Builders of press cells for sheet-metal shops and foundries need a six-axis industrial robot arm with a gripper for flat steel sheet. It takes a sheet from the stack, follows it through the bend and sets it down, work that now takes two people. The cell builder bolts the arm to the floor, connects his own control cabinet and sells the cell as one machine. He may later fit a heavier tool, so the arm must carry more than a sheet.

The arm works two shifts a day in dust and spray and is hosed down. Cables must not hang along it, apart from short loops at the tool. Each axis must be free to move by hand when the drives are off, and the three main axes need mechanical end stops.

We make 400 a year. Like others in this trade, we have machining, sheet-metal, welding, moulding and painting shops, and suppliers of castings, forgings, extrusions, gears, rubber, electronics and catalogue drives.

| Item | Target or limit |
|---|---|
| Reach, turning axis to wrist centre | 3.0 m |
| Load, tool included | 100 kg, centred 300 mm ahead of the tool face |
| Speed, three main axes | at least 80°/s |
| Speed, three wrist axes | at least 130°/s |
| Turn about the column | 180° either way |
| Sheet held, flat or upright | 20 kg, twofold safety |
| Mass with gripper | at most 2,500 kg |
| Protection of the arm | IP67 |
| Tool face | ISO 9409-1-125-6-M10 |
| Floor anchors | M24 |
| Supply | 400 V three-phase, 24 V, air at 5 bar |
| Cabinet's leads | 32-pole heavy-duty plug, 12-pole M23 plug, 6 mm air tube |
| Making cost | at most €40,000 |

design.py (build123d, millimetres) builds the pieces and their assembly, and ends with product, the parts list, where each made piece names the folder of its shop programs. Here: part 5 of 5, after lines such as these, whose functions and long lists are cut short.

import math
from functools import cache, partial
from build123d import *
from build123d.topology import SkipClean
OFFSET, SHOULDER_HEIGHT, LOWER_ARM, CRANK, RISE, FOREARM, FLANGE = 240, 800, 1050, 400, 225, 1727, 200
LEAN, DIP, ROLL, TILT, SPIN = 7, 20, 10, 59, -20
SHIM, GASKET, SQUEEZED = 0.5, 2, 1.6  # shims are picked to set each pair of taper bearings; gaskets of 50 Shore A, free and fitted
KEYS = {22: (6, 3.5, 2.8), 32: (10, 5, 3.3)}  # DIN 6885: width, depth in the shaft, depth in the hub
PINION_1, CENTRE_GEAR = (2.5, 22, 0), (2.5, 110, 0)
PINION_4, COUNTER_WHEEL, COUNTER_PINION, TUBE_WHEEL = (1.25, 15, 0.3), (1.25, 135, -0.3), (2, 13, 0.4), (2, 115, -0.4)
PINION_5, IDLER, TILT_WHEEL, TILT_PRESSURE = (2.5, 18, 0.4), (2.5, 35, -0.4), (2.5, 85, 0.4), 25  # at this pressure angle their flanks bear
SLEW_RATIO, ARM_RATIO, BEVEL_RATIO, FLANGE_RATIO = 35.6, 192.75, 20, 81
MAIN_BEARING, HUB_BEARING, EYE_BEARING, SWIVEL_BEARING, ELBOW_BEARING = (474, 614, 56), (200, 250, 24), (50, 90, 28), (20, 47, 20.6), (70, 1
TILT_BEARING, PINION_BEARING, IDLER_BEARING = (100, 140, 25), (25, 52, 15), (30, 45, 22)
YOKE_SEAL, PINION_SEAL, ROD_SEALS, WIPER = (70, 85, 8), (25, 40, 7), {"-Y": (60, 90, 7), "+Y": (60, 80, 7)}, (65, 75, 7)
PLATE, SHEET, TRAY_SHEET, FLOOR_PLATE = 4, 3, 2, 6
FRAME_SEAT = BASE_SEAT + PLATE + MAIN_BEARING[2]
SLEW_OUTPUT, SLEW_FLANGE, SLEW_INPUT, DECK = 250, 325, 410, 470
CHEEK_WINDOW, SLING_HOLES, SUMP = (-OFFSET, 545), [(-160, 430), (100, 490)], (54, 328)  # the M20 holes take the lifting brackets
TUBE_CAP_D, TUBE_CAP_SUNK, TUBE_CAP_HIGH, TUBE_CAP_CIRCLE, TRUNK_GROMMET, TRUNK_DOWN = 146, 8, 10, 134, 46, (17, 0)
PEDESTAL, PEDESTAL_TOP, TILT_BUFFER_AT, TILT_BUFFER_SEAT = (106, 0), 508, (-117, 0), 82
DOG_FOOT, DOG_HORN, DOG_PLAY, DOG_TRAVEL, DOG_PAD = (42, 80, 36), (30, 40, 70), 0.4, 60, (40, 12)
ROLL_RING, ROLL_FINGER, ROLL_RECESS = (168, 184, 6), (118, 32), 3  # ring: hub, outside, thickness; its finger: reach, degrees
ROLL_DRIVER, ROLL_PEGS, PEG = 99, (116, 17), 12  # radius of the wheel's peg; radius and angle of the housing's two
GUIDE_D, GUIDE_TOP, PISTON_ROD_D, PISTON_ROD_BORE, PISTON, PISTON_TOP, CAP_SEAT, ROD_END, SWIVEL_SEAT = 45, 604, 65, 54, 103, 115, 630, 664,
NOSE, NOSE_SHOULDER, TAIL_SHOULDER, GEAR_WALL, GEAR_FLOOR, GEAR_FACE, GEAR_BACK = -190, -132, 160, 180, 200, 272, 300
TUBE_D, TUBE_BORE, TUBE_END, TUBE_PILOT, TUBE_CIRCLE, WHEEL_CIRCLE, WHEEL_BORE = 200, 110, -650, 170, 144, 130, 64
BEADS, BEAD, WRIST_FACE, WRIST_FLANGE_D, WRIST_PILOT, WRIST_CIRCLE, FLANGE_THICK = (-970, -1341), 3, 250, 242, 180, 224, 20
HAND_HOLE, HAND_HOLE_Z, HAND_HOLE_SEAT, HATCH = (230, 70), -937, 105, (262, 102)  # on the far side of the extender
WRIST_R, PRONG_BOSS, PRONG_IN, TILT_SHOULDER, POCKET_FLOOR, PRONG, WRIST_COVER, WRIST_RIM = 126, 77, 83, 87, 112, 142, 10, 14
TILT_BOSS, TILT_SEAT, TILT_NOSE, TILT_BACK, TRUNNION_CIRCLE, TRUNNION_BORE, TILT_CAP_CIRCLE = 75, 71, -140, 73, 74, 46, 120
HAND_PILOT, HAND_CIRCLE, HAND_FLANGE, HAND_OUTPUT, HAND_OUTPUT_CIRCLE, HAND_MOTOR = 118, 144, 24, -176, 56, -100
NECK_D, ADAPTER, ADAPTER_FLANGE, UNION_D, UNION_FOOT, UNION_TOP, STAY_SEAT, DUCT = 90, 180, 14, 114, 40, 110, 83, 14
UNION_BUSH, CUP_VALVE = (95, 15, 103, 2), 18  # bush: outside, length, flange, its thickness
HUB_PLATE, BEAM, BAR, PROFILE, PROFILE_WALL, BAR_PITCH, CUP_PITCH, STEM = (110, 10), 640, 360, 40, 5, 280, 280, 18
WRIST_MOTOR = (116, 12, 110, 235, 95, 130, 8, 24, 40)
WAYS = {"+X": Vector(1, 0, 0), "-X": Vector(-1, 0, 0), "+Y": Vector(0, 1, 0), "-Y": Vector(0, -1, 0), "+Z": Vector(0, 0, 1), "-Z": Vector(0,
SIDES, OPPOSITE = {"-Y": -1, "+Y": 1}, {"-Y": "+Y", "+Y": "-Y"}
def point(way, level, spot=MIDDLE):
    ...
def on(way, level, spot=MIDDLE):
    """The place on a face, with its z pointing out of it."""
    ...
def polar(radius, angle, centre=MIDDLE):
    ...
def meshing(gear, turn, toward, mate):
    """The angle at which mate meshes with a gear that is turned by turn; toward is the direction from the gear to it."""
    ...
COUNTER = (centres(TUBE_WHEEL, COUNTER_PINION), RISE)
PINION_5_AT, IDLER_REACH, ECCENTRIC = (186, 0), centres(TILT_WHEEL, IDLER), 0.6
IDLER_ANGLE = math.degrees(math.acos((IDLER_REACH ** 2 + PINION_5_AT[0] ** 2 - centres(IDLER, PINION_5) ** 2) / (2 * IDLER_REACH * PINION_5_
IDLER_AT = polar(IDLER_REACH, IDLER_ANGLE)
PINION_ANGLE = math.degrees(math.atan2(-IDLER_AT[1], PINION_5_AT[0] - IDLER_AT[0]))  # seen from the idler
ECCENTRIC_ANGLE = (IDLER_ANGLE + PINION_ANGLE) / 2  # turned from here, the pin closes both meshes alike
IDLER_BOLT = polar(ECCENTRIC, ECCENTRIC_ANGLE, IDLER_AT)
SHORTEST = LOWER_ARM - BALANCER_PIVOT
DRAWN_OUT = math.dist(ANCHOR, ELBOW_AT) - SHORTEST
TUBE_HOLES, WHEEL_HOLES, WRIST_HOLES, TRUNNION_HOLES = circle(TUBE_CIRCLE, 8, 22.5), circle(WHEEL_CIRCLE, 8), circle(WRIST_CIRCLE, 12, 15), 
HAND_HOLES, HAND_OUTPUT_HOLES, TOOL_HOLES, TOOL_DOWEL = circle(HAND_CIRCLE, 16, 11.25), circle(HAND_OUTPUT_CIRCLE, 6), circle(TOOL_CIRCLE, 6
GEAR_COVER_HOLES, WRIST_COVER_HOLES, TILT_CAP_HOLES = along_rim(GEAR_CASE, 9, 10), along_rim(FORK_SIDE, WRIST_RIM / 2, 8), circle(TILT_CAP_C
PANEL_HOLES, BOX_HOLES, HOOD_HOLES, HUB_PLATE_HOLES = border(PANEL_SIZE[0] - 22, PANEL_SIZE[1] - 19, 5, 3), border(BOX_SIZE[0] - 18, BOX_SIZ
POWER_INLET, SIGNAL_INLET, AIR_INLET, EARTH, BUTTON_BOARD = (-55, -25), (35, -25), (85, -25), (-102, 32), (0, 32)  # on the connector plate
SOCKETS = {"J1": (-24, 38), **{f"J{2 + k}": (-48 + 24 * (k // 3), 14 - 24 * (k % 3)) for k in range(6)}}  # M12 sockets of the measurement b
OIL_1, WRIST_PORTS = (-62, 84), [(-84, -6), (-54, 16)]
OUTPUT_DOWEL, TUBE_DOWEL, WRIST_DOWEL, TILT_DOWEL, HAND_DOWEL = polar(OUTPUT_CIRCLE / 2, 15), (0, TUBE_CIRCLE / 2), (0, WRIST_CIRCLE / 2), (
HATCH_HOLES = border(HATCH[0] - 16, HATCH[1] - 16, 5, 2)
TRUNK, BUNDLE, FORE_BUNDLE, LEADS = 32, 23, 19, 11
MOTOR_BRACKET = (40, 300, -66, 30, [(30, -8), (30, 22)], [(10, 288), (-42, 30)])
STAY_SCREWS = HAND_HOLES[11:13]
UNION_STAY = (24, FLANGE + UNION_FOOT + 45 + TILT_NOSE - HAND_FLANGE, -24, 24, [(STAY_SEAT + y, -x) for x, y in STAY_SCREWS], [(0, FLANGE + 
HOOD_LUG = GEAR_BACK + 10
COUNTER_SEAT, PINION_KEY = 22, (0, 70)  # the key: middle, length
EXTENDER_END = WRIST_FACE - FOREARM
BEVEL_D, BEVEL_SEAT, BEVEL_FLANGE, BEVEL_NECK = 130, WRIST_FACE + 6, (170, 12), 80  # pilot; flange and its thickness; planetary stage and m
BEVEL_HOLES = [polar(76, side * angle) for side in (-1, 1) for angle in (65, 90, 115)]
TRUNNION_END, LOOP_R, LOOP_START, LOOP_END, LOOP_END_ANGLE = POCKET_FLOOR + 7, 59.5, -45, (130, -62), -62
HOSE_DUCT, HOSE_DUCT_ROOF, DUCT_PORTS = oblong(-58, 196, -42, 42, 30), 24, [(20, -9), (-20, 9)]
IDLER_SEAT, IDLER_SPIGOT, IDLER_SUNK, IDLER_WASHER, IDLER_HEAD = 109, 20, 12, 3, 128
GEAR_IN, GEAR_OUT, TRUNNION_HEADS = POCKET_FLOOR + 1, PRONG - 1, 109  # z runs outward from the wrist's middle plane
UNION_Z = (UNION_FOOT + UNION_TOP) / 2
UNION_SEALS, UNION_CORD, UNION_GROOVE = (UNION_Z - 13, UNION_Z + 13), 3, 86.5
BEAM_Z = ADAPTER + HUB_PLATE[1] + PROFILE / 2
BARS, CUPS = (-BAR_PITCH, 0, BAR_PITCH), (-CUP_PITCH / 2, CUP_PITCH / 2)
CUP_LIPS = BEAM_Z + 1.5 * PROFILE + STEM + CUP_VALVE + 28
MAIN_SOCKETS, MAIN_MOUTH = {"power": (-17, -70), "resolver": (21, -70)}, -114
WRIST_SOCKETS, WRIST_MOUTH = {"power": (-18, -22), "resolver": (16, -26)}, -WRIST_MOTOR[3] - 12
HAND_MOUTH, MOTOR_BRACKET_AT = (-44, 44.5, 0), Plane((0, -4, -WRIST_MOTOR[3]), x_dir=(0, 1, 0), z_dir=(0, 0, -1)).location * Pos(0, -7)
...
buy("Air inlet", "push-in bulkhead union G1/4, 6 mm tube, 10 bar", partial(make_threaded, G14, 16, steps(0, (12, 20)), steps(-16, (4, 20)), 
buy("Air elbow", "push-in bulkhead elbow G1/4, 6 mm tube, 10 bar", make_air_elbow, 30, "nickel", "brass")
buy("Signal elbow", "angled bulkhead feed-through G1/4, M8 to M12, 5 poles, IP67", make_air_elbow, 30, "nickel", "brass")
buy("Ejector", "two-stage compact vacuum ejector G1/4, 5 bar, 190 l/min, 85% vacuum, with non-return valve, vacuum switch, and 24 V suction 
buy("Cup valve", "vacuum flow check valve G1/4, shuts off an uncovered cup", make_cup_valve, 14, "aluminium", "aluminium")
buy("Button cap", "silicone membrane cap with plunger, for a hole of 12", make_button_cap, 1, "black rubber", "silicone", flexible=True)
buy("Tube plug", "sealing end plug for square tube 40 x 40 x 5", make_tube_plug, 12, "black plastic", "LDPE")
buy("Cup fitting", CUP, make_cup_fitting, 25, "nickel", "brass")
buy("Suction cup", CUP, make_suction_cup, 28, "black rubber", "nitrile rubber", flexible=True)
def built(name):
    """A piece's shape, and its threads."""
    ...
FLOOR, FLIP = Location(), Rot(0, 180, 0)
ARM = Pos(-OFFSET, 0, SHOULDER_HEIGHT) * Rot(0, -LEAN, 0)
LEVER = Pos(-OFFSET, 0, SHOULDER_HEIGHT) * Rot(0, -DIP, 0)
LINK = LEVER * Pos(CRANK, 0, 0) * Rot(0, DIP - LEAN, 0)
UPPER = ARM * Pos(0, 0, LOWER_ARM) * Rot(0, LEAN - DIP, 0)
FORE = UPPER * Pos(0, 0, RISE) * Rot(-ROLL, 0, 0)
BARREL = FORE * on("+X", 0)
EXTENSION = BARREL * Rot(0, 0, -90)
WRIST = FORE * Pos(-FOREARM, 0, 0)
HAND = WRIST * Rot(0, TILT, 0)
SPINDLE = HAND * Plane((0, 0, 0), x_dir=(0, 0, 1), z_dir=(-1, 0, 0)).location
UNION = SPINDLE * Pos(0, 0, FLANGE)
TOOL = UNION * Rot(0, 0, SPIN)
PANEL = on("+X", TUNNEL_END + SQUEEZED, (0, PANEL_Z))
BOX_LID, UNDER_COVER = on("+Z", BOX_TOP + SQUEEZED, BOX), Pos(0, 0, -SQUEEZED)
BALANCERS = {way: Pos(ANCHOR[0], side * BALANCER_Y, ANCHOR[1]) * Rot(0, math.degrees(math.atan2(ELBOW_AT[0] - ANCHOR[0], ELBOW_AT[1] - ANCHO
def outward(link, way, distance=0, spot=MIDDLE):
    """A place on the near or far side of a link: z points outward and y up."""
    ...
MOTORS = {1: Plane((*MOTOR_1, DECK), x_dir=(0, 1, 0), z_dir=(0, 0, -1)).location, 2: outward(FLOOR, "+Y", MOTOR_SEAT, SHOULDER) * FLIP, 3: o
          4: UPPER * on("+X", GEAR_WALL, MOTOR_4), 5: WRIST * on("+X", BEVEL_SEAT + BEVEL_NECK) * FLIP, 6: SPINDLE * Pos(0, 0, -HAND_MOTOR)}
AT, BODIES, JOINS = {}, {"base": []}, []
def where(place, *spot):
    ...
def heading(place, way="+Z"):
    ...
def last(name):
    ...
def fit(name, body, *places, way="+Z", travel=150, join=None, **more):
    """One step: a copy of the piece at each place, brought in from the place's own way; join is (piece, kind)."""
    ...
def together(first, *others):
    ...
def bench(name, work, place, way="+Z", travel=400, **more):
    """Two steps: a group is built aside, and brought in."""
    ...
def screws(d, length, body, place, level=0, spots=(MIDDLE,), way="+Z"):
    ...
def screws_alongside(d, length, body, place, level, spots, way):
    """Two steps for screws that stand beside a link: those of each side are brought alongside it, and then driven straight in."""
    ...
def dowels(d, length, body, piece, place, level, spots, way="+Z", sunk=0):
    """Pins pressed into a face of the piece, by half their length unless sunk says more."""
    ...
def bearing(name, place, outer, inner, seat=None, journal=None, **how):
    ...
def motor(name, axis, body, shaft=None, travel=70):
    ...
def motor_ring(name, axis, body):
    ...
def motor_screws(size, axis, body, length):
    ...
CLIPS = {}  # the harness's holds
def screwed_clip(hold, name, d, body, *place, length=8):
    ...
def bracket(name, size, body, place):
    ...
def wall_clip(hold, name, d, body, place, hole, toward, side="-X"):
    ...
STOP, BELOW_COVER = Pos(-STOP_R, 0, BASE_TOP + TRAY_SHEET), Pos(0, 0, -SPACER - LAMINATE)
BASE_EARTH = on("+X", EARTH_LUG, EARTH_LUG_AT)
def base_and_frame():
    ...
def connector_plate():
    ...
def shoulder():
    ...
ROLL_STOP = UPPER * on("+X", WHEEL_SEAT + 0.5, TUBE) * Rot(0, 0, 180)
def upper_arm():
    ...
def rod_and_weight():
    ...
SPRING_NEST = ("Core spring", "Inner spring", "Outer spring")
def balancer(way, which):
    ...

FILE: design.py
def wrist():
    turn = meshing(TILT_WHEEL, -TILT, IDLER_ANGLE, IDLER)
    pin, bevel, cover = outward(WRIST, "-Y", 0, IDLER_AT), outward(WRIST, "-Y", 0, PINION_5_AT), outward(WRIST, "-Y", PRONG + SQUEEZED)
    idler, pinion = pin * Rot(0, 0, turn), bevel * Rot(0, 0, meshing(IDLER, turn, PINION_ANGLE, PINION_5))
    stay, holder = SPINDLE * Pos(0, -STAY_SEAT, HAND_FLANGE - TILT_NOSE) * Rot(0, 0, 90), MOTORS[5] * MOTOR_BRACKET_AT
    work = [
        fit("Wrist fork", "forearm", WRIST),
        *bench("tilt housing", [
            fit("Tilt housing", "hand", HAND),
            *[fit("Tilt buffer", "hand", HAND * on(way, sum(WAYS[way]) * TILT_BUFFER_SEAT, TILT_BUFFER_AT)) for way in ("-Z", "+Z")]], WRIST, "-X"),
        dowels(10, 24, "hand", "Tilt housing", outward(HAND, "-Y"), TILT_SEAT, [TILT_DOWEL])]
    for way, name in (("-Y", "Tilt wheel"), ("+Y", "Trunnion")):
        seat = outward(WRIST, way, TILT_SHOULDER)
        work += [fit("Tilt seal", "forearm", outward(WRIST, way, PRONG_BOSS + 1), join=("Wrist fork", "press")), fit("Tilt bearing outer ring", "forearm", seat, join=("Wrist fork", "press"))]
        journal = [fit(name, "hand", outward(HAND, way))]
        if name == "Trunnion":
            journal.append(fit("Tilt shim", "hand", outward(HAND, way, POCKET_FLOOR), way="-Z"))
        journal.append(fit("Tilt bearing inner ring", "hand", seat, way="-Z", join=(name, "press")))
        work += [*bench(name.lower(), journal, seat), screws(10, 50, "hand", outward(HAND, way), TRUNNION_HEADS, TRUNNION_HOLES)]
    work += [
        # The leads of motor 6 go ahead through the housing and the trunnion, and are drawn out as the drive goes in.
        *bench("drive 6", [together(fit("Hand reducer case", "hand", SPINDLE), fit("Hand reducer output", "flange", SPINDLE * Rot(0, 0, SPIN))),
                           motor_ring("Hand motor", 6, "hand"),
                           *bench("motor 6", [motor("Hand motor", 6, "hand"), fit("Hand reducer input", "rotor 6", SPINDLE, join=("Hand motor shaft", "press"))], SPINDLE, "-Z"),
                           screws(6, 20, "hand", MOTORS[6], -8, HAND_MOTOR_HOLES, "-Z")], SPINDLE),
        screws(6, 35, "hand", SPINDLE, HAND_FLANGE - TILT_NOSE, [spot for spot in HAND_HOLES if spot not in STAY_SCREWS]),
        fit("Union stay", "hand", stay), screws(6, 40, "hand", stay, SHEET, UNION_STAY[4]),
        *bench("tool flange", [fit("Tool flange", "flange", TOOL), dowels(6, 24, "flange", "Tool flange", TOOL, -8, [HAND_DOWEL], sunk=26)], TOOL), screws(10, 20, "flange", TOOL, -17, HAND_OUTPUT_HOLES),
        fit("Tilt gasket", "hand", HAND * on("+X", TILT_BACK)), fit("Tilt cap", "hand", HAND * on("+X", TILT_BACK + SQUEEZED)),
        screws(5, 12, "hand", HAND, TILT_BACK + SQUEEZED + PLATE, TILT_CAP_HOLES, "+X"),
        together(fit("Bevel gearbox case", "forearm", bevel, way="+X"), fit("Bevel gearbox output", "tilt pinion", pinion), fit("Bevel gearbox input", "rotor 5", bevel)),
        screws(8, 25, "forearm", WRIST, BEVEL_SEAT + BEVEL_FLANGE[1], BEVEL_HOLES, "+X"),
        *bench("tilt pinion", [fit("Tilt pinion", "tilt pinion", pinion), bearing("Pinion bearing", pinion * on("-Z", POCKET_FLOOR - 1), "forearm", "tilt pinion", journal="Tilt pinion"),
                               fit("Pinion seal", "forearm", bevel * Pos(0, 0, POCKET_FLOOR - 1 - PINION_BEARING[2] - PINION_SEAL[2]), way="-Z", join=("Wrist fork", "press")),
                               fit("Pinion key", "tilt pinion", pinion * on("+X", 11 - KEYS[22][1], (0, PINION_KEY[0])))], pinion),
        *bench("idler", [fit("Idler", "idler", idler), fit("Idler bearing", "idler", idler * Pos(0, 0, IDLER_SEAT + 2 * IDLER_WASHER + 0.1), join=("Idler", "press")), fit("Idler pin", "forearm", pin * Rot(0, 0, ECCENTRIC_ANGLE)),
                         *[fit("Idler washer", "forearm", pin * Pos(0, 0, IDLER_SEAT + k * IDLER_WASHER), way="-Z") for k in (1, 0)]], idler),
        screws(10, 45, "forearm", outward(WRIST, "-Y"), IDLER_HEAD, [IDLER_BOLT]),
        motor("Wrist motor", 5, "forearm"), motor_screws(WRIST_MOTOR, 5, "forearm", 25),
        *screwed_clip("trunnion", "Lead clip", LEADS, "hand", HAND * Rot(0, -LOOP_START, 0), (LOOP_R, TRUNNION_END, 0), "+Y", "-X", length=10),
        *screwed_clip("fork", "Lead clip", LEADS, "forearm", WRIST * Pos(point("+Y", 0, LOOP_END)) * Rot(0, -LOOP_END_ANGLE, 0), (0, POCKET_FLOOR - 2, 0), "+Y", "+X", length=10),
        *bracket("Motor bracket", MOTOR_BRACKET, "forearm", holder),
        *wall_clip("wrist", "Forearm clip", FORE_BUNDLE, "forearm", holder, MOTOR_BRACKET[5][0], "+Y"), *wall_clip("leads", "Lead clip", LEADS, "forearm", holder, MOTOR_BRACKET[5][1], "+Y"),
        fit("Wrist gasket", "forearm", cover * UNDER_COVER), fit("Wrist cover", "forearm", cover), screws(5, 16, "forearm", cover, WRIST_COVER - 5, WRIST_COVER_HOLES),
        fit("Oil plug", "forearm", *[cover * Pos(*spot, WRIST_COVER - 2) for spot in WRIST_PORTS]),
        dowels(8, 20, "forearm", "Wrist fork", WRIST, WRIST_FACE, [WRIST_DOWEL], "+X")]
    JOINS.extend([[last("Bevel gearbox input"), last("Wrist motor shaft"), "press"],  # the gearbox's clamping hub grips the shaft
                  [last("Pinion bearing outer ring"), last("Wrist fork"), "press"]])
    return [dowels(10, 24, "forearm", "Forearm tube", BARREL, TUBE_END + 6, [TUBE_DOWEL], "-Z"),
            fit("Extender", "forearm", EXTENSION, way="-Z"), {**screws(12, 45, "forearm", BARREL, TUBE_END - FLANGE_THICK, TUBE_HOLES, "-Z"), "travel": 900},
            *bench("wrist", work, WRIST, "-X", 680), *screws_alongside(10, 35, "forearm", BARREL, EXTENDER_END + FLANGE_THICK, WRIST_HOLES, "+Z")]


CABLE_COVER, HATCH_AT = WRIST * on("+Y", PRONG + SQUEEZED), EXTENSION * on("+Y", HAND_HOLE_SEAT + SQUEEZED, (0, HAND_HOLE_Z)) * Rot(0, 0, 90)
SIGNAL_ELBOW, AIR_ELBOW = (CABLE_COVER * on("-Z", HOSE_DUCT_ROOF, spot) for spot in DUCT_PORTS)


def covers():
    return [
        fit("Wrist gasket", "forearm", CABLE_COVER * UNDER_COVER),
        *bench("cable cover", [fit("Cable cover", "forearm", CABLE_COVER), fit("Air elbow", "forearm", AIR_ELBOW), fit("Signal elbow", "forearm", SIGNAL_ELBOW)], CABLE_COVER),
        screws(5, 16, "forearm", CABLE_COVER, WRIST_COVER - 5, WRIST_COVER_HOLES),
        fit("Hatch gasket", "forearm", HATCH_AT * UNDER_COVER), fit("Hatch", "forearm", HATCH_AT), screws(5, 12, "forearm", HATCH_AT, SHEET, HATCH_HOLES),
        fit("Cable hood", "upper arm", UPPER, way="+X", travel=250), screws(6, 20, "upper arm", UPPER, HOOD_LUG, HOOD_HOLES, "+X")]


EJECTOR = UNION * on("+Y", UNION_D / 2, (0, UNION_Z))


def gripper():
    beam = TOOL * Pos(0, 0, BEAM_Z)
    work = [fit("Hub plate", "flange", TOOL * Pos(0, 0, ADAPTER)), fit("Gripper beam", "flange", beam, join=("Hub plate", "weld"))]  # TIG, airtight
    plugs = [fit("Tube plug", "flange", beam * on(way, side * BEAM / 2), join=("Gripper beam", "press")) for way, side in SIDES.items()]
    for y in BARS:
        bar = beam * Pos(0, y, PROFILE)
        work += [fit("Gripper bar", "flange", bar, join=("Gripper beam", "weld")), fit("Cup stem", "flange", *[bar * Pos(x, 0, PROFILE / 2) for x in CUPS], join=("Gripper bar", "weld"))]
        plugs += [fit("Tube plug", "flange", bar * on(way, sum(WAYS[way]) * BAR / 2), join=("Gripper bar", "press")) for way in ("-X", "+X")]
    cups = [stem * Pos(0, 0, STEM + CUP_VALVE) * FLIP for stem in AT["Cup stem"]]
    work += [*plugs, fit("Cup valve", "flange", *[stem * Pos(0, 0, STEM) for stem in AT["Cup stem"]]), *[together(fit("Cup fitting", "flange", cup, way="-Z"), fit("Suction cup", "flange", cup)) for cup in cups]]
    return [
        fit("Tool dowel", "flange", TOOL * Pos(*TOOL_DOWEL, -11.5), join=("Tool flange", "press")),
        fit("Gripper adapter", "flange", TOOL), screws(10, 25, "flange", TOOL, ADAPTER_FLANGE, TOOL_HOLES),
        *[fit("Union O-ring", "flange", TOOL * Pos(0, 0, z)) for z in UNION_SEALS],
        *bench("air union", [fit("Air union", "hand", UNION), *[fit("Union bush", "hand", UNION * on(way, z), join=("Air union", "press")) for way, z in (("-Z", UNION_FOOT), ("+Z", UNION_TOP))]], UNION),
        fit("Union circlip", "flange", TOOL * Pos(0, 0, UNION_TOP + UNION_BUSH[3] + 0.25), join=("Gripper adapter", "snap")),
        fit("Union dowel", "hand", UNION * on("-Y", 7.5 - UNION_D / 2, (0, UNION_Z)), join=("Air union", "press")),
        fit("Ejector", "hand", EJECTOR), fit("Duct O-ring", "flange", TOOL * Pos(0, 0, ADAPTER - 1)),
        *bench("gripper frame", work, TOOL), screws(8, 25, "flange", TOOL, ADAPTER + HUB_PLATE[1], HUB_PLATE_HOLES)]


ORDER = [*base_and_frame(), *shoulder(), *upper_arm(), *rod_and_weight(), *balancer("-Y", "near"), *balancer("+Y", "far"), *wrist(), *connector_plate(), *covers(), *gripper()]


# ---------------------------------------------------------------- wiring
# The controller stands in a cabinet of its own; its stop circuit cuts the servo drives and drops the brakes.
#   3 x 400 V from six servo drives, by the power inlet: 10 A (32 A peak) to each of motors 1 to 3 in 4x2.5, 5 A to motors 4 and 5 and 1.8 A to motor 6 in 4x0.75.
#   24 V, 4.1 A from the brake supply, by the power inlet and the brake release board (a fuse, a diode, a 39 V suppressor and a button for each brake, one enabling button): each brake in 2x0.5.
#   24 V, 0.3 A and RS-485 by the signal inlet to the measurement board, which makes 5 V and 3.3 V and counts turns on its cell; each resolver and thermistor reaches it in 8x0.14, screened pairs.
#   24 V, 0.2 A, suck, blow off and the vacuum switch's answer by the signal inlet to the gripper's ejector, in 5x0.25. Air comes to it at 5 bar.
#   Earth runs from the power inlet to a stud on the plate, to a lug in the base and to each motor. Each screen ends on the shell of its plug.
MOTOR_AMPS, BRAKE_AMPS = dict(enumerate((10, 10, 10, 5, 5, 1.8), 1)), dict(enumerate((0.9, 0.9, 0.9, 0.5, 0.5, 0.4), 1))
SERIAL_NETS, TOOL_NETS = ["+24V", "GND", "A", "B", "PTC0", "PTC6"], ["TOOL24V", "BLOW", "TOOL0V", "HELD", "SUCK"]
PAIRS, PHASES, SENSOR = ("white", "brown", "green", "yellow", "grey", "pink", "blue", "red"), ("black", "brown", "grey", "green-yellow"), ("brown", "white", "blue", "black", "grey")
HOSE, TOOL_CABLE, RESOLVER_CABLE = {"kind": "PU hose 6x4", "d": 6}, "5x0.25 robot cable", "8x0.14 screened robot cable"
# Pins of U, V, W, earth, brake + and brake - in each motor's power plug; earth lies on the leading contact, which is 2 in the M23.
MOTOR_PINS = {"M23 8": ("1", "4", "3", "2", "A", "B"), "M17 7": ("1", "2", "3", "PE", "4", "5"), "M12 power 6": ("1", "2", "3", "PE", "4", "5")}
HAND_PLUGS = {"m6": ("M12 power 6", (730, 42, -20)), "r6": ("M12 8", (730, 64, -18))}  # behind the hatch
LEAD_CLIPS = ("trunnion", "fork", "leads")
LOOP = [point("+Y", TRUNNION_END + 7 - k / 3, polar(LOOP_R + 2 * k, LOOP_START + 45 * k)) for k in range(1, 17)]
COIL = [(*polar(265 - 19 * k, 15 + 43 * k, (-15 * k, 0)), 36 + 5 * k) for k in range(8)]  # the trunk lies in the base like a clock spring, so that axis 1 bends it and does not twist it


def resolver_nets(axis):
    return [f"EXC{1 + (axis > 3)}", "GND", f"SIN{axis}", "GND", f"COS{axis}", "GND", f"PTC{axis - 1}", f"PTC{axis}"]


def motor_nets(axis):
    return [f"U{axis}", f"V{axis}", f"W{axis}", "PE"]


def end(by, place, spot, way, **more):
    return {"by": by, "at": where(place, *spot), "out": heading(place, way), **more}


def breakout(place, spot, way):
    return {"at": where(place, *spot), "along": heading(place, way)}


def led(place, *spots):
    return [where(place, *spot) for spot in spots]


def tied(*via):
    return {"via": list(via), "cover": "ties"}


def cable(kind, start, first, finish, other, nets, colours, amps):
    """At each end its cores lie on the pins named, or on consecutive ones from a number."""
    pin = lambda pins, k: str(pins + k if isinstance(pins, int) else pins[k])
    return {"kind": kind, "from": start, "to": finish, "cores": [[net, pin(first, k), pin(other, k), colours[k], amps * (net != "PE")] for k, net in enumerate(nets)]}


def arm_harness():
    """It goes in with the tube cap; its upper branch waits on the frame, and is drawn through each link and clipped as the arm grows."""
    ends = {
        "power": end("heavy-duty 32", PANEL, (*POWER_INLET, PLATE - 12), "-Z", on="Connector plate-1", drawn="Power inlet-1", amps=16, fitted_in_place=True),
        "signal": end("M23 12", PANEL, (*SIGNAL_INLET, PLATE - 16), "-Z", on="Connector plate-1", drawn="Signal inlet-1", fitted_in_place=True),
        "air": end("fitting", PANEL, (*AIR_INLET, PLATE - 16), "-Z", on="Air inlet-1"),
        "earth": end("ring M6", PANEL, (*EARTH, -0.7), "-Y", on="Connector plate-1", row=heading(PANEL, "-Z")),
        "lug": end("ring M6", BASE_EARTH, (0, 0, 0.7), "+X", on="Base-1", row=heading(BASE_EARTH)),
        "elbow": end("fitting", AIR_ELBOW, (22, 0, 13), "+X", on="Air elbow-1"), "tool": end("M8 5", SIGNAL_ELBOW, (22, 0, 13), "+X", on="Signal elbow-1"),
        "supply": {"board": "Brake release board-1", "ref": "J1"}, "brakes": {"board": "Brake release board-1", "ref": "J2"},
        **{ref: end("M12 8", BOX_LID, (*spot, SOCKET_MOUTH), "+Z", on=f"Board socket-{copy}", keyed="numbered sleeves") for copy, (ref, spot) in enumerate(SOCKETS.items(), 1)},
        **{name: end(plug, WRIST, spot, "+X", body="forearm", mates=f"Hand.{name}") for name, (plug, spot) in HAND_PLUGS.items()}}
    for axis in (1, 2, 3):
        for name, plug, (x, z) in zip("mr", ("M23 8", "M12 8"), MAIN_SOCKETS.values()):
            ends[f"{name}{axis}"] = end(plug, MOTORS[axis], (x, MAIN_MOUTH, z), "-Y", on=f"Main motor-{axis}")
    for axis in (4, 5):
        for name, plug, spot in zip("mr", ("M17 7", "M12 8"), WRIST_SOCKETS.values()):
            ends[f"{name}{axis}"] = end(plug, MOTORS[axis], (*spot, WRIST_MOUTH), "-Z", on=f"Wrist motor-{axis - 3}")
    for name in ("m5", "r5"):  # plugged before the wrist goes into the extender
        ends[name]["after"] = "Wrist motor-2"
    cables = [cable("6x0.25 screened robot cable", "signal", 1, "J1", 1, SERIAL_NETS, PAIRS, 0.3), cable(TOOL_CABLE, "signal", 7, "tool", 1, TOOL_NETS, SENSOR, 0.2), {**HOSE, "from": "air", "to": "elbow"}]
    for axis, amps in MOTOR_AMPS.items():
        pins = MOTOR_PINS[ends[f"m{axis}"]["by"]]
        cables += [
            cable(f"4x{2.5 if axis < 4 else 0.75} screened robot cable", "power", 4 * axis - 3, f"m{axis}", pins[:4], motor_nets(axis), PHASES, amps),
            cable("2x0.5 robot cable", "brakes", (axis, axis + 6), f"m{axis}", pins[4:], [f"BRAKE{axis}", "GND"], ("brown", "blue"), BRAKE_AMPS[axis]),
            cable(RESOLVER_CABLE, f"J{axis + 1}", 1, f"r{axis}", 1, resolver_nets(axis), PAIRS, 0.05)]
    holds = {**{name: hold for name, hold in CLIPS.items() if name not in LEAD_CLIPS}, "riser": {"tie": "Trunk hanger-1", "after": CLIPS["hanger"]["by"], **breakout(FLOOR, (*TRUNK_DOWN, 280), "+Z")},
             "cap": {"by": "Trunk grommet-1", **breakout(FLOOR, (*TRUNK_DOWN, DECK), "+Z")}, "to board": breakout(FLOOR, (-85, 205, 625), "+X"), "to motor 4": breakout(UPPER, (-90, 228, 105), "+X"),
             **{f"to motor {axis}": breakout(FLOOR, (CHEEK_WINDOW[0], side * 285, CHEEK_WINDOW[1] - 10), "+Y") for axis, side in ((2, 1), (3, -1))}}
    runs = [
        tied("power", 320, "floor"), tied("brakes", 375, "floor"), ["signal", 355, "floor"], ["air", 380, "floor"],
        ["power", 140, *led(FLOOR, (450, -62, 100)), "supply"], ["power", 115, *led(FLOOR, (480, -85, 80)), "earth"], ["power", 140, "lug"],
        tied("floor", 1350, *led(FLOOR, *COIL), "hanger"), tied("hanger", 285, *led(FLOOR, (17, 70, 110), (17, 55, 185)), "riser", 191, "cap", 200, *led(FLOOR, (-40, 0, 540)), "deck"),
        ["deck", 285, *led(FLOOR, (-225, -95, 545)), "m1"], ["deck", 240, *led(FLOOR, (-205, -75, 540)), "r1"],
        tied("deck", 355, *led(FLOOR, (-222, 110, 538)), "to motor 2"), tied("deck", 370, *led(FLOOR, (-242, -100, 535)), "to motor 3"),
        *[[f"to motor {axis}", length, f"{name}{axis}"] for axis in (2, 3) for name, length in (("m", 165), ("r", 185))],
        tied("deck", 370, *led(FLOOR, (-200, 70, 540), (-165, 185, 575)), "to board"), *[["to board", length, ref] for ref, length in zip(SOCKETS, (145, 120, 130, 150, 145, 155, 165))],
        ["deck", 195, *led(FLOOR, (-222, 40, 556)), "shoulder"],
        ["shoulder", 460, *led(ARM, (0, 92, 0)), "leg"], tied("leg", 710, *led(ARM, (-45, 85, 360), (-30, 55, 800)), "head"),
        ["head", 405, *led(UPPER, (20, 25, 5)), "tail"],
        tied("tail", 560, *led(UPPER, (280, 60, 42), (245, 135, 55), (130, 225, 95)), "to motor 4"),
        ["to motor 4", 230, *led(UPPER, (-190, 220, 155)), "m4"], ["to motor 4", 235, *led(UPPER, (-190, 238, 150)), "r4"],
        tied("tail", 370, *led(UPPER, (320, 10, 68), (390, 0, 110), (408, 0, 165), (380, 0, 216)), "hood"),
        ["hood", 1247, *led(FORE, (150, 0, 0), (-660, 0, 0)), "wrist"],
        ["wrist", 235, "m5"], ["wrist", 250, "r5"], ["wrist", 92, "m6"], ["wrist", 110, "r6"],
        ["wrist", 900, *led(WRIST, (730, 48, -44), (570, 68, -32), (400, 70, -24), (250, 76, 2), (200, 80, 0), (172, 120, -3), (130, 153, -9), (60, 155, -9)), "elbow"],
        ["wrist", 830, *led(WRIST, (730, 56, -38), (570, 72, -26), (400, 76, -14), (250, 76, 10), (205, 80, 8), (178, 120, 7), (135, 153, 9)), "tool"]]
    wires = [*[[net, f"power.{25 + k}", f"supply.{1 + k}", f"0.75 mm2 {colour}", sum(BRAKE_AMPS.values())] for k, (net, colour) in enumerate((("+24V", "red"), ("LIFT", "white"), ("GND", "blue")))],
             ["PE", "power.28", "earth.1", "2.5 mm2 green-yellow"], ["PE", "power.PE", "lug.1", "2.5 mm2 green-yellow"]]
    return {"name": "Arm", "after": "Trunk hanger-1", "ends": ends, "holds": holds, "runs": runs, "wires": wires, "cables": cables}


def hand_harness():
    """The screened leads of motor 6, which stand still in the hollow trunnion and bend in a loop round it; power and resolver have a plug pair each."""
    pins = MOTOR_PINS[HAND_PLUGS["m6"][0]]
    return {"name": "Hand", "after": "@drive 6", "holds": {name: CLIPS[name] for name in LEAD_CLIPS},
            "ends": {"motor": end("lead", HAND, HAND_MOUTH, "+X", on="Hand motor-1"),
                     **{name: end(plug, WRIST, spot, "-X", body="forearm", mates=f"Arm.{name}", fitted_in_place=True) for name, (plug, spot) in HAND_PLUGS.items()}},
            "runs": [["motor", 225, *led(HAND, (-5, 55, 5), (8, 85, 12), (-4, 118, 6), (-18, 131, -24), (4, 129, -53)), "trunnion"],
                     {"via": ["trunnion", 1080, *led(HAND, *LOOP), "fork"], "cover": "braid"},
                     ["fork", 490, *led(WRIST, (180, 102, -36), (215, 76, -18), (255, 76, -10), (510, 68, -6)), "leads"], ["leads", 90, "m6"], ["leads", 90, "r6"]],
            "cables": [cable("4x0.5 screened 600 V robot cable", "m6", pins[:4], "motor", 1, motor_nets(6), PHASES, MOTOR_AMPS[6]),
                       cable("2x0.34 robot cable", "m6", pins[4:], "motor", 5, ["BRAKE6", "GND"], ("brown", "blue"), BRAKE_AMPS[6]),
                       cable(RESOLVER_CABLE, "r6", 1, "motor", 7, resolver_nets(6), PAIRS, 0.05)]}


def jumper(name, by, elbow, port, length, bow, line):
    """A hose or cable in a free loop across axis 5, from an elbow in the wrist cover to the ejector."""
    ends = {"a": end(by, AT[elbow][0], (0, 0, -26), "-Z", on=last(elbow)), "b": end(by, EJECTOR, (*EJECTOR_PORTS[port], EJECTOR_TOP), "+Z", on="Ejector-1")}
    return {"name": name, "ends": ends, "runs": [["a", length, *led(HAND, bow), "b"]], "cables": [line]}

HARNESSES = [
    arm_harness(), hand_harness(),
    jumper("Wrist hose", "fitting", "Air elbow", "air", 520, (-140, 320, -10), {**HOSE, "from": "a", "to": "b"}),
    jumper("Wrist cable", "M12 5", "Signal elbow", "signal", 540, (-160, 390, -35), cable(TOOL_CABLE, "a", 1, "b", 1, TOOL_NETS, SENSOR, 0.2))]


# ---------------------------------------------------------------- motion
def hinge(name, parent, child, place, way="+Z", **more):
    return {"name": name, "type": "hinge", "on": parent, "moves": child, "at": where(place), "axis": heading(place, way), **more}


def geared(follows, drive, follower, driver, between):
    return {"follows": follows, "drive": drive, "ratio": -driver[1] / follower[1], "between": between}


def reduced(follows, drive, ratio, name, copy=1):
    return {"follows": follows, "drive": drive, "ratio": ratio, "between": [f"{name} input-{copy}", f"{name} output-{copy}"], "unit": True}


STROKE = 320
ROLL_SWING = 180 - ROLL_FINGER[1] / 2 - ROLL_PEGS[1] - math.degrees(math.asin(PEG / 2 / ROLL_PEGS[0]))
JOINTS = [
    # The controller ends each range. Just beyond it stand the stop dog of axis 1, the buffers of axes 2, 3 and 5 and of the linkage, and the roll stop of axis 4.
    hinge("axis 1", "base", "frame", Pos(0, 0, FRAME_SEAT - MAIN_BEARING[2] / 2), range=[-180, 180]),
    # The controller keeps axes 2 and 3 within 65 degrees of each other; axis 3 counts from the level.
    hinge("axis 2", "frame", "lower arm", ARM, "-Y", range=[-70 - LEAN, 85 - LEAN], after={"axis 3": 7.5 - DIP}),
    hinge("axis 3", "frame", "crank", LEVER, "-Y", range=[-28 - DIP, 110 - DIP], after={"axis 2": 41 - LEAN}),
    # Elbow, rod and balancers swing only as far as their loops take them, and have no range of their own
    hinge("elbow", "lower arm", "upper arm", UPPER, "-Y"),
    hinge("rod", "crank", "rod", LINK, "-Y"),
    hinge("axis 4", "upper arm", "forearm", BARREL, range=[-300 + ROLL, 300 + ROLL]),
    hinge("axis 5", "forearm", "hand", WRIST, "+Y", range=[-120 - TILT, 120 - TILT]),
    hinge("axis 6", "hand", "flange", TOOL, range=[-300 - SPIN, 300 - SPIN]),
    {**hinge("stop dog", "base", "stop dog", STOP * Pos(0, 0, DOG_FOOT[2] / 2), "+Y"), "type": "slide", "range": [-DOG_TRAVEL, DOG_TRAVEL]},
    hinge("roll stop", "upper arm", "roll stop", ROLL_STOP, range=[-ROLL_SWING, ROLL_SWING]),
    hinge("centre gear", "frame", "centre gear", Pos(0, 0, SLEW_INPUT)),
    hinge("countershaft", "upper arm", "countershaft", UPPER * on("+X", GEAR_FLOOR, COUNTER)),
    hinge("idler", "forearm", "idler", WRIST * on("+Y", -GEAR_OUT, IDLER_AT)),
    hinge("tilt pinion", "forearm", "tilt pinion", WRIST * on("+Y", -GEAR_OUT, PINION_5_AT)),
    *[hinge(f"rotor {axis}", body, f"rotor {axis}", MOTORS[axis], "-Z" if axis == 1 else "+Z") for axis, body in enumerate(("frame", "frame", "frame", "upper arm", "forearm", "hand"), 1)]]
LOOPS, SPRINGS = [{"between": ["rod", "upper arm"], "at": where(UPPER, CRANK, 0, 0), "axis": [0, 1, 0]}], []
for copy, (which, place) in enumerate(zip(("near", "far"), BALANCERS.values()), 1):
    JOINTS += [hinge(f"{which} balancer", "frame", f"{which} balancer", place, "-Y"),
               {**hinge(f"{which} piston", f"{which} balancer", f"{which} piston", place * Pos(0, 0, CAP_SEAT)), "type": "slide", "range": [-DRAWN_OUT - 1, STROKE - DRAWN_OUT]}]
    LOOPS.append({"between": [f"{which} piston", "lower arm"], "at": where(place, 0, 0, SHORTEST + DRAWN_OUT), "axis": [0, 1, 0]})
    SPRINGS += [{"copy": f"{name}-{copy}", "from": [f"{which} piston", where(place, 0, 0, PISTON_TOP + DRAWN_OUT)], "to": [f"{which} balancer", where(place, 0, 0, CAP_SEAT)]} for name in SPRING_NEST]
FOLLOWERS = [{"joint": "stop dog", "between": ["Stop dog-1", "Frame-1"], "pushed": True}, {"joint": "roll stop", "between": ["Roll stop-1", last(f"Dowel {PEG}x24")], "pushed": True}]
STOPS = [stop for copy, side in enumerate((-1, 1), 1) for stop in ({"joint": "stop dog", "at": side * DOG_TRAVEL, "between": ["Stop dog-1", f"Stop pad-{copy}"]},
                                                                  {"joint": "roll stop", "at": -side * ROLL_SWING, "between": ["Roll stop-1", f"Dowel {PEG}x24-{copy}"]})]
COUPLES = [
    reduced("centre gear", "axis 1", SLEW_RATIO, "Slew reducer"), geared("rotor 1", "centre gear", PINION_1, CENTRE_GEAR, ["Slew pinion-1", "Centre gear-1"]),
    reduced("rotor 2", "axis 2", ARM_RATIO, "Arm reducer"), reduced("rotor 3", "axis 3", -ARM_RATIO, "Arm reducer", 2),
    geared("countershaft", "axis 4", COUNTER_PINION, TUBE_WHEEL, ["Countershaft-1", "Tube wheel-1"]), geared("rotor 4", "countershaft", PINION_4, COUNTER_WHEEL, ["Roll pinion-1", "Counter wheel-1"]),
    geared("idler", "axis 5", IDLER, TILT_WHEEL, ["Idler-1", "Tilt wheel-1"]), geared("tilt pinion", "idler", PINION_5, IDLER, ["Tilt pinion-1", "Idler-1"]),
    reduced("rotor 5", "tilt pinion", BEVEL_RATIO, "Bevel gearbox"), reduced("rotor 6", "axis 6", FLANGE_RATIO, "Hand reducer")]
# With 100 kg, axis 2 holds up to 7 kN m, of which the balancers leave 2.7 to its drive; the rod takes the upper arm's moment to axis 3, where the counterweight leaves 2.9 kN m.
DRIVES = [{"joint": f"axis {axis}", "by": [f"{name}-{copy}", f"{name} shaft-{copy}"], "rated": rated, "peak": peak, "speed": speed, "brake": True} for axis, (name, copy, rated, peak, speed) in enumerate((
    ("Main motor", 1, 2700, 7800, 100), ("Main motor", 2, 3000, 9800, 90), ("Main motor", 3, 3000, 9800, 90),
    ("Wrist motor", 1, 590, 1200, 210), ("Wrist motor", 2, 620, 1000, 150), ("Hand motor", 1, 205, 500, 210)), 1)]
# The arm is rated for 100 kg at the cups' lips. This gripper holds 6 x 170 N there: a sheet of 25 kg with a safety of two, upright too at a friction of 0.5; the grip on oily sheet is still to be proved.
FLOWS = [{"of": "air", "bar": 0.85, "in": where(AT["Cup fitting"][0], 0, 0, -12), "out": where(EJECTOR, 0, 0, 20), "bore": 4}]  # vacuum, from a cup through frame, adapter and union
SHOW = [{"move": {f"axis {axis}": angle for axis, angle in enumerate(angles, 1)}, "seconds": seconds} for seconds, angles in (
    (0.9, (0, 14, -8, -10, -28, 0)), (1.0, (-20, -28, -34, 10, -70, 0)), (1.3, (-100, 12, -8, 10, -136.5, 90)), (0.9, (-100, 42, 14, 10, -114.5, 180)),
    (1.1, (-60, -12, -26, 100, -30, 60)), (0.9, (-15, -12, -14, 40, 20, -125)), (0.8, (0, 0, 0, 0, 0, 0)))]


def copies(name):
    return [place * built(name)[0] for place in AT[name]]


def entry(name):
    listed = BOUGHT[name][0] if name in BOUGHT else {"folder": name.lower().replace(" ", "_"), "material": MADE[name][0], "finish": MADE[name][1]}
    return {**listed, "threads": built(name)[1]} if built(name)[1] else listed


if __name__ == "__main__":
    assembly = Compound(children=[
        *copies("Base"),  # Base
        *copies("Earth lock washer"),  # Earth lock washer
        *copies("Screw M6x12"),  # Screw M6x12
        *copies("Guard tray"),  # Guard tray
        *copies("Screw M8x16"),  # Screw M8x16
        *copies("Stop dog"),  # Stop dog
        *copies("Stop block"),  # Stop block
        *copies("Crush sleeve"),  # Crush sleeve
        *copies("Stop pad"),  # Stop pad
        *copies("Sleeve set screw"),  # Sleeve set screw
        *copies("Screw M16x55"),  # Screw M16x55
        *copies("Frame"),  # Frame
        *copies("Slew seal"),  # Slew seal
        *copies("Slew reducer case"),  # Slew reducer case
        *copies("Slew reducer output"),  # Slew reducer output
        *copies("Slew reducer input"),  # Slew reducer input
        *copies("Centre gear"),  # Centre gear
        *copies("Screw M8x30"),  # Screw M8x30
        *copies("Screw M12x50"),  # Screw M12x50
        *copies("Main bearing outer ring"),  # Main bearing outer ring
        *copies("Main bearing inner ring"),  # Main bearing inner ring
        *copies("Screw M12x60"),  # Screw M12x60
        *copies("Membrane"),  # Membrane
        *copies("Screw M16x30"),  # Screw M16x30
        *copies("Cable tube"),  # Cable tube
        *copies("Screw M8x25"),  # Screw M8x25
        *copies("Floor plate"),  # Floor plate
        *copies("Trunk clip"),  # Trunk clip
        *copies("Screw M6x8"),  # Screw M6x8
        *copies("Tube cap"),  # Tube cap
        *copies("Cap O-ring"),  # Cap O-ring
        *copies("Trunk hanger"),  # Trunk hanger
        *copies("Screw M6x16"),  # Screw M6x16
        *copies("Clip nut"),  # Clip nut
        *copies("Screw M5x20"),  # Screw M5x20
        *copies("Trunk grommet"),  # Trunk grommet
        *copies("Main motor O-ring"),  # Main motor O-ring
        *copies("Main motor"),  # Main motor
        *copies("Main motor shaft"),  # Main motor shaft
        *copies("Slew pinion"),  # Slew pinion
        *copies("Screw M12x35"),  # Screw M12x35
        *copies("Oil plug"),  # Oil plug
        *copies("Buffer"),  # Buffer
        *copies("Rod buffer"),  # Rod buffer
        *copies("Deck bracket"),  # Deck bracket
        *copies("Arm clip"),  # Arm clip
        *copies("Board gasket"),  # Board gasket
        *copies("Board cover"),  # Board cover
        *copies("Measurement board"),  # Measurement board
        *copies("Board socket"),  # Board socket
        *copies("Screw M3x16"),  # Screw M3x16
        *copies("Board spacer"),  # Board spacer
        *copies("Board nut"),  # Board nut
        *copies("Socket nut"),  # Socket nut
        *copies("Screw M5x12"),  # Screw M5x12
        *copies("Lower arm"),  # Lower arm
        *copies("Screw M6x40"),  # Screw M6x40
        *copies("Screw M6x55"),  # Screw M6x55
        *copies("Crank"),  # Crank
        *copies("Crank hub"),  # Crank hub
        *copies("Hub bearing outer ring"),  # Hub bearing outer ring
        *copies("Hub bearing inner ring"),  # Hub bearing inner ring
        *copies("Dowel 10x24"),  # Dowel 10x24
        *copies("Arm reducer case"),  # Arm reducer case
        *copies("Arm reducer output"),  # Arm reducer output
        *copies("Arm reducer input"),  # Arm reducer input
        *copies("Screw M16x150"),  # Screw M16x150
        *copies("Cover O-ring"),  # Cover O-ring
        *copies("Gearbox cover"),  # Gearbox cover
        *copies("Screw M10x20"),  # Screw M10x20
        *copies("Screw M16x230"),  # Screw M16x230
        *copies("Elbow housing"),  # Elbow housing
        *copies("Screw M6x35"),  # Screw M6x35
        *copies("Yoke seal"),  # Yoke seal
        *copies("Grease nipple"),  # Grease nipple
        *copies("Zero plate"),  # Zero plate
        *copies("Screw M4x8"),  # Screw M4x8
        *copies("Dowel 12x24"),  # Dowel 12x24
        *copies("Nose bearing outer ring"),  # Nose bearing outer ring
        *copies("Nose bearing inner ring"),  # Nose bearing inner ring
        *copies("Nose seal"),  # Nose seal
        *copies("Forearm tube"),  # Forearm tube
        *copies("Tail bearing outer ring"),  # Tail bearing outer ring
        *copies("Tail bearing inner ring"),  # Tail bearing inner ring
        *copies("Counter bearing outer ring"),  # Counter bearing outer ring
        *copies("Counter bearing inner ring"),  # Counter bearing inner ring
        *copies("Tube shim"),  # Tube shim
        *copies("Tube wheel"),  # Tube wheel
        *copies("Roll stop"),  # Roll stop
        *copies("Screw M10x40"),  # Screw M10x40
        *copies("Countershaft"),  # Countershaft
        *copies("Counter wheel"),  # Counter wheel
        *copies("Wrist motor O-ring"),  # Wrist motor O-ring
        *copies("Wrist motor"),  # Wrist motor
        *copies("Wrist motor shaft"),  # Wrist motor shaft
        *copies("Roll pinion"),  # Roll pinion
        *copies("Cover dowel"),  # Cover dowel
        *copies("Gear cover"),  # Gear cover
        *copies("Counter shim"),  # Counter shim
        *copies("Tail seal"),  # Tail seal
        *copies("Screw M6x25"),  # Screw M6x25
        *copies("Forearm grommet"),  # Forearm grommet
        *copies("Hood bracket"),  # Hood bracket
        *copies("Forearm clip"),  # Forearm clip
        *copies("Elbow bearing outer ring"),  # Elbow bearing outer ring
        *copies("Elbow bearing inner ring"),  # Elbow bearing inner ring
        *copies("Elbow shaft"),  # Elbow shaft
        *copies("Sealing ring"),  # Sealing ring
        *copies("Elbow seal"),  # Elbow seal
        *copies("Elbow nut"),  # Elbow nut
        *copies("Elbow set screw"),  # Elbow set screw
        *copies("Parallel rod"),  # Parallel rod
        *copies("Eye bearing outer ring"),  # Eye bearing outer ring
        *copies("Eye bearing inner ring"),  # Eye bearing inner ring
        *copies("Eye circlip"),  # Eye circlip
        *copies("Near rod seal"),  # Near rod seal
        *copies("Rod spacer"),  # Rod spacer
        *copies("Far rod seal"),  # Far rod seal
        *copies("Rod pin"),  # Rod pin
        *copies("Eye nut"),  # Eye nut
        *copies("Dowel 12x40"),  # Dowel 12x40
        *copies("Counterweight"),  # Counterweight
        *copies("Screw M16x60"),  # Screw M16x60
        *copies("Balancer pin"),  # Balancer pin
        *copies("Balancer foot"),  # Balancer foot
        *copies("Guide tube"),  # Guide tube
        *copies("Balancer shell"),  # Balancer shell
        *copies("Breather"),  # Breather
        *copies("Balancer eye"),  # Balancer eye
        *copies("Screw M20x35"),  # Screw M20x35
        *copies("Piston bush"),  # Piston bush
        *copies("Guide bush"),  # Guide bush
        *copies("Piston"),  # Piston
        *copies("Piston rod"),  # Piston rod
        *copies("Rod plug"),  # Rod plug
        *copies("Swivel bearing outer ring"),  # Swivel bearing outer ring
        *copies("Swivel bearing inner ring"),  # Swivel bearing inner ring
        *copies("Core spring"),  # Core spring
        *copies("Inner spring"),  # Inner spring
        *copies("Outer spring"),  # Outer spring
        *copies("Balancer cap"),  # Balancer cap
        *copies("Guide ring"),  # Guide ring
        *copies("Rod wiper"),  # Rod wiper
        *copies("Swivel sleeve"),  # Swivel sleeve
        *copies("Screw M20x65"),  # Screw M20x65
        *copies("Wrist fork"),  # Wrist fork
        *copies("Tilt housing"),  # Tilt housing
        *copies("Tilt buffer"),  # Tilt buffer
        *copies("Hand reducer case"),  # Hand reducer case
        *copies("Hand reducer output"),  # Hand reducer output
        *copies("Hand reducer input"),  # Hand reducer input
        *copies("Hand motor O-ring"),  # Hand motor O-ring
        *copies("Hand motor"),  # Hand motor
        *copies("Hand motor shaft"),  # Hand motor shaft
        *copies("Screw M6x20"),  # Screw M6x20
        *copies("Union stay"),  # Union stay
        *copies("Tool flange"),  # Tool flange
        *copies("Dowel 6x24"),  # Dowel 6x24
        *copies("Tilt gasket"),  # Tilt gasket
        *copies("Tilt cap"),  # Tilt cap
        *copies("Tilt seal"),  # Tilt seal
        *copies("Tilt bearing outer ring"),  # Tilt bearing outer ring
        *copies("Tilt bearing inner ring"),  # Tilt bearing inner ring
        *copies("Tilt wheel"),  # Tilt wheel
        *copies("Screw M10x50"),  # Screw M10x50
        *copies("Tilt shim"),  # Tilt shim
        *copies("Trunnion"),  # Trunnion
        *copies("Bevel gearbox case"),  # Bevel gearbox case
        *copies("Bevel gearbox output"),  # Bevel gearbox output
        *copies("Bevel gearbox input"),  # Bevel gearbox input
        *copies("Tilt pinion"),  # Tilt pinion
        *copies("Pinion bearing outer ring"),  # Pinion bearing outer ring
        *copies("Pinion bearing inner ring"),  # Pinion bearing inner ring
        *copies("Pinion seal"),  # Pinion seal
        *copies("Pinion key"),  # Pinion key
        *copies("Idler"),  # Idler
        *copies("Idler bearing"),  # Idler bearing
        *copies("Idler pin"),  # Idler pin
        *copies("Idler washer"),  # Idler washer
        *copies("Screw M10x45"),  # Screw M10x45
        *copies("Screw M6x10"),  # Screw M6x10
        *copies("Motor bracket"),  # Motor bracket
        *copies("Lead clip"),  # Lead clip
        *copies("Wrist gasket"),  # Wrist gasket
        *copies("Wrist cover"),  # Wrist cover
        *copies("Screw M5x16"),  # Screw M5x16
        *copies("Dowel 8x20"),  # Dowel 8x20
        *copies("Extender"),  # Extender
        *copies("Screw M12x45"),  # Screw M12x45
        *copies("Screw M10x35"),  # Screw M10x35
        *copies("Panel gasket"),  # Panel gasket
        *copies("Connector plate"),  # Connector plate
        *copies("Button cap"),  # Button cap
        *copies("Brake release board"),  # Brake release board
        *copies("Button guard"),  # Button guard
        *copies("Screw M4x14"),  # Screw M4x14
        *copies("Warning plate"),  # Warning plate
        *copies("Power inlet"),  # Power inlet
        *copies("Screw M4x10"),  # Screw M4x10
        *copies("Signal inlet"),  # Signal inlet
        *copies("Air inlet"),  # Air inlet
        *copies("Earth nut"),  # Earth nut
        *copies("Cable cover"),  # Cable cover
        *copies("Air elbow"),  # Air elbow
        *copies("Signal elbow"),  # Signal elbow
        *copies("Hatch gasket"),  # Hatch gasket
        *copies("Hatch"),  # Hatch
        *copies("Cable hood"),  # Cable hood
        *copies("Hub plate"),  # Hub plate
        *copies("Gripper beam"),  # Gripper beam
        *copies("Tube plug"),  # Tube plug
        *copies("Gripper bar"),  # Gripper bar
        *copies("Cup stem"),  # Cup stem
        *copies("Cup valve"),  # Cup valve
        *copies("Cup fitting"),  # Cup fitting
        *copies("Suction cup"),  # Suction cup
        *copies("Tool dowel"),  # Tool dowel
        *copies("Gripper adapter"),  # Gripper adapter
        *copies("Screw M10x25"),  # Screw M10x25
        *copies("Union O-ring"),  # Union O-ring
        *copies("Air union"),  # Air union
        *copies("Union bush"),  # Union bush
        *copies("Union circlip"),  # Union circlip
        *copies("Union dowel"),  # Union dowel
        *copies("Ejector"),  # Ejector
        *copies("Duct O-ring"),  # Duct O-ring
    ])
    product = {
        "name": "Six-axis foundry robot, 3.0 m, 100 kg, with sheet gripper",
        "yearly": 400,
        "pieces": {name: entry(name) for name in AT},
        "bodies": BODIES, "joins": JOINS, "joints": JOINTS, "loops": LOOPS, "couples": COUPLES, "followers": FOLLOWERS, "stops": STOPS, "springs": SPRINGS, "drives": DRIVES,
        "tools": [{"on": "Tool flange-1", "at": where(TOOL, 0, 0, CUP_LIPS), "payload_kg": 100}],
        "harnesses": HARNESSES,
        "order": ORDER,
        "show": SHOW,
        "stands": False, "mounted": ["Base-1"],  # on eight M24 anchors, inside a fenced cell
        "spec": {"grams": 2260000, "volts": 400, "ip": 67, "mates": [["Tool flange-1", "PCD 125"]], "flows": FLOWS},  # 2250 kg of robot and 10 kg of gripper
    }
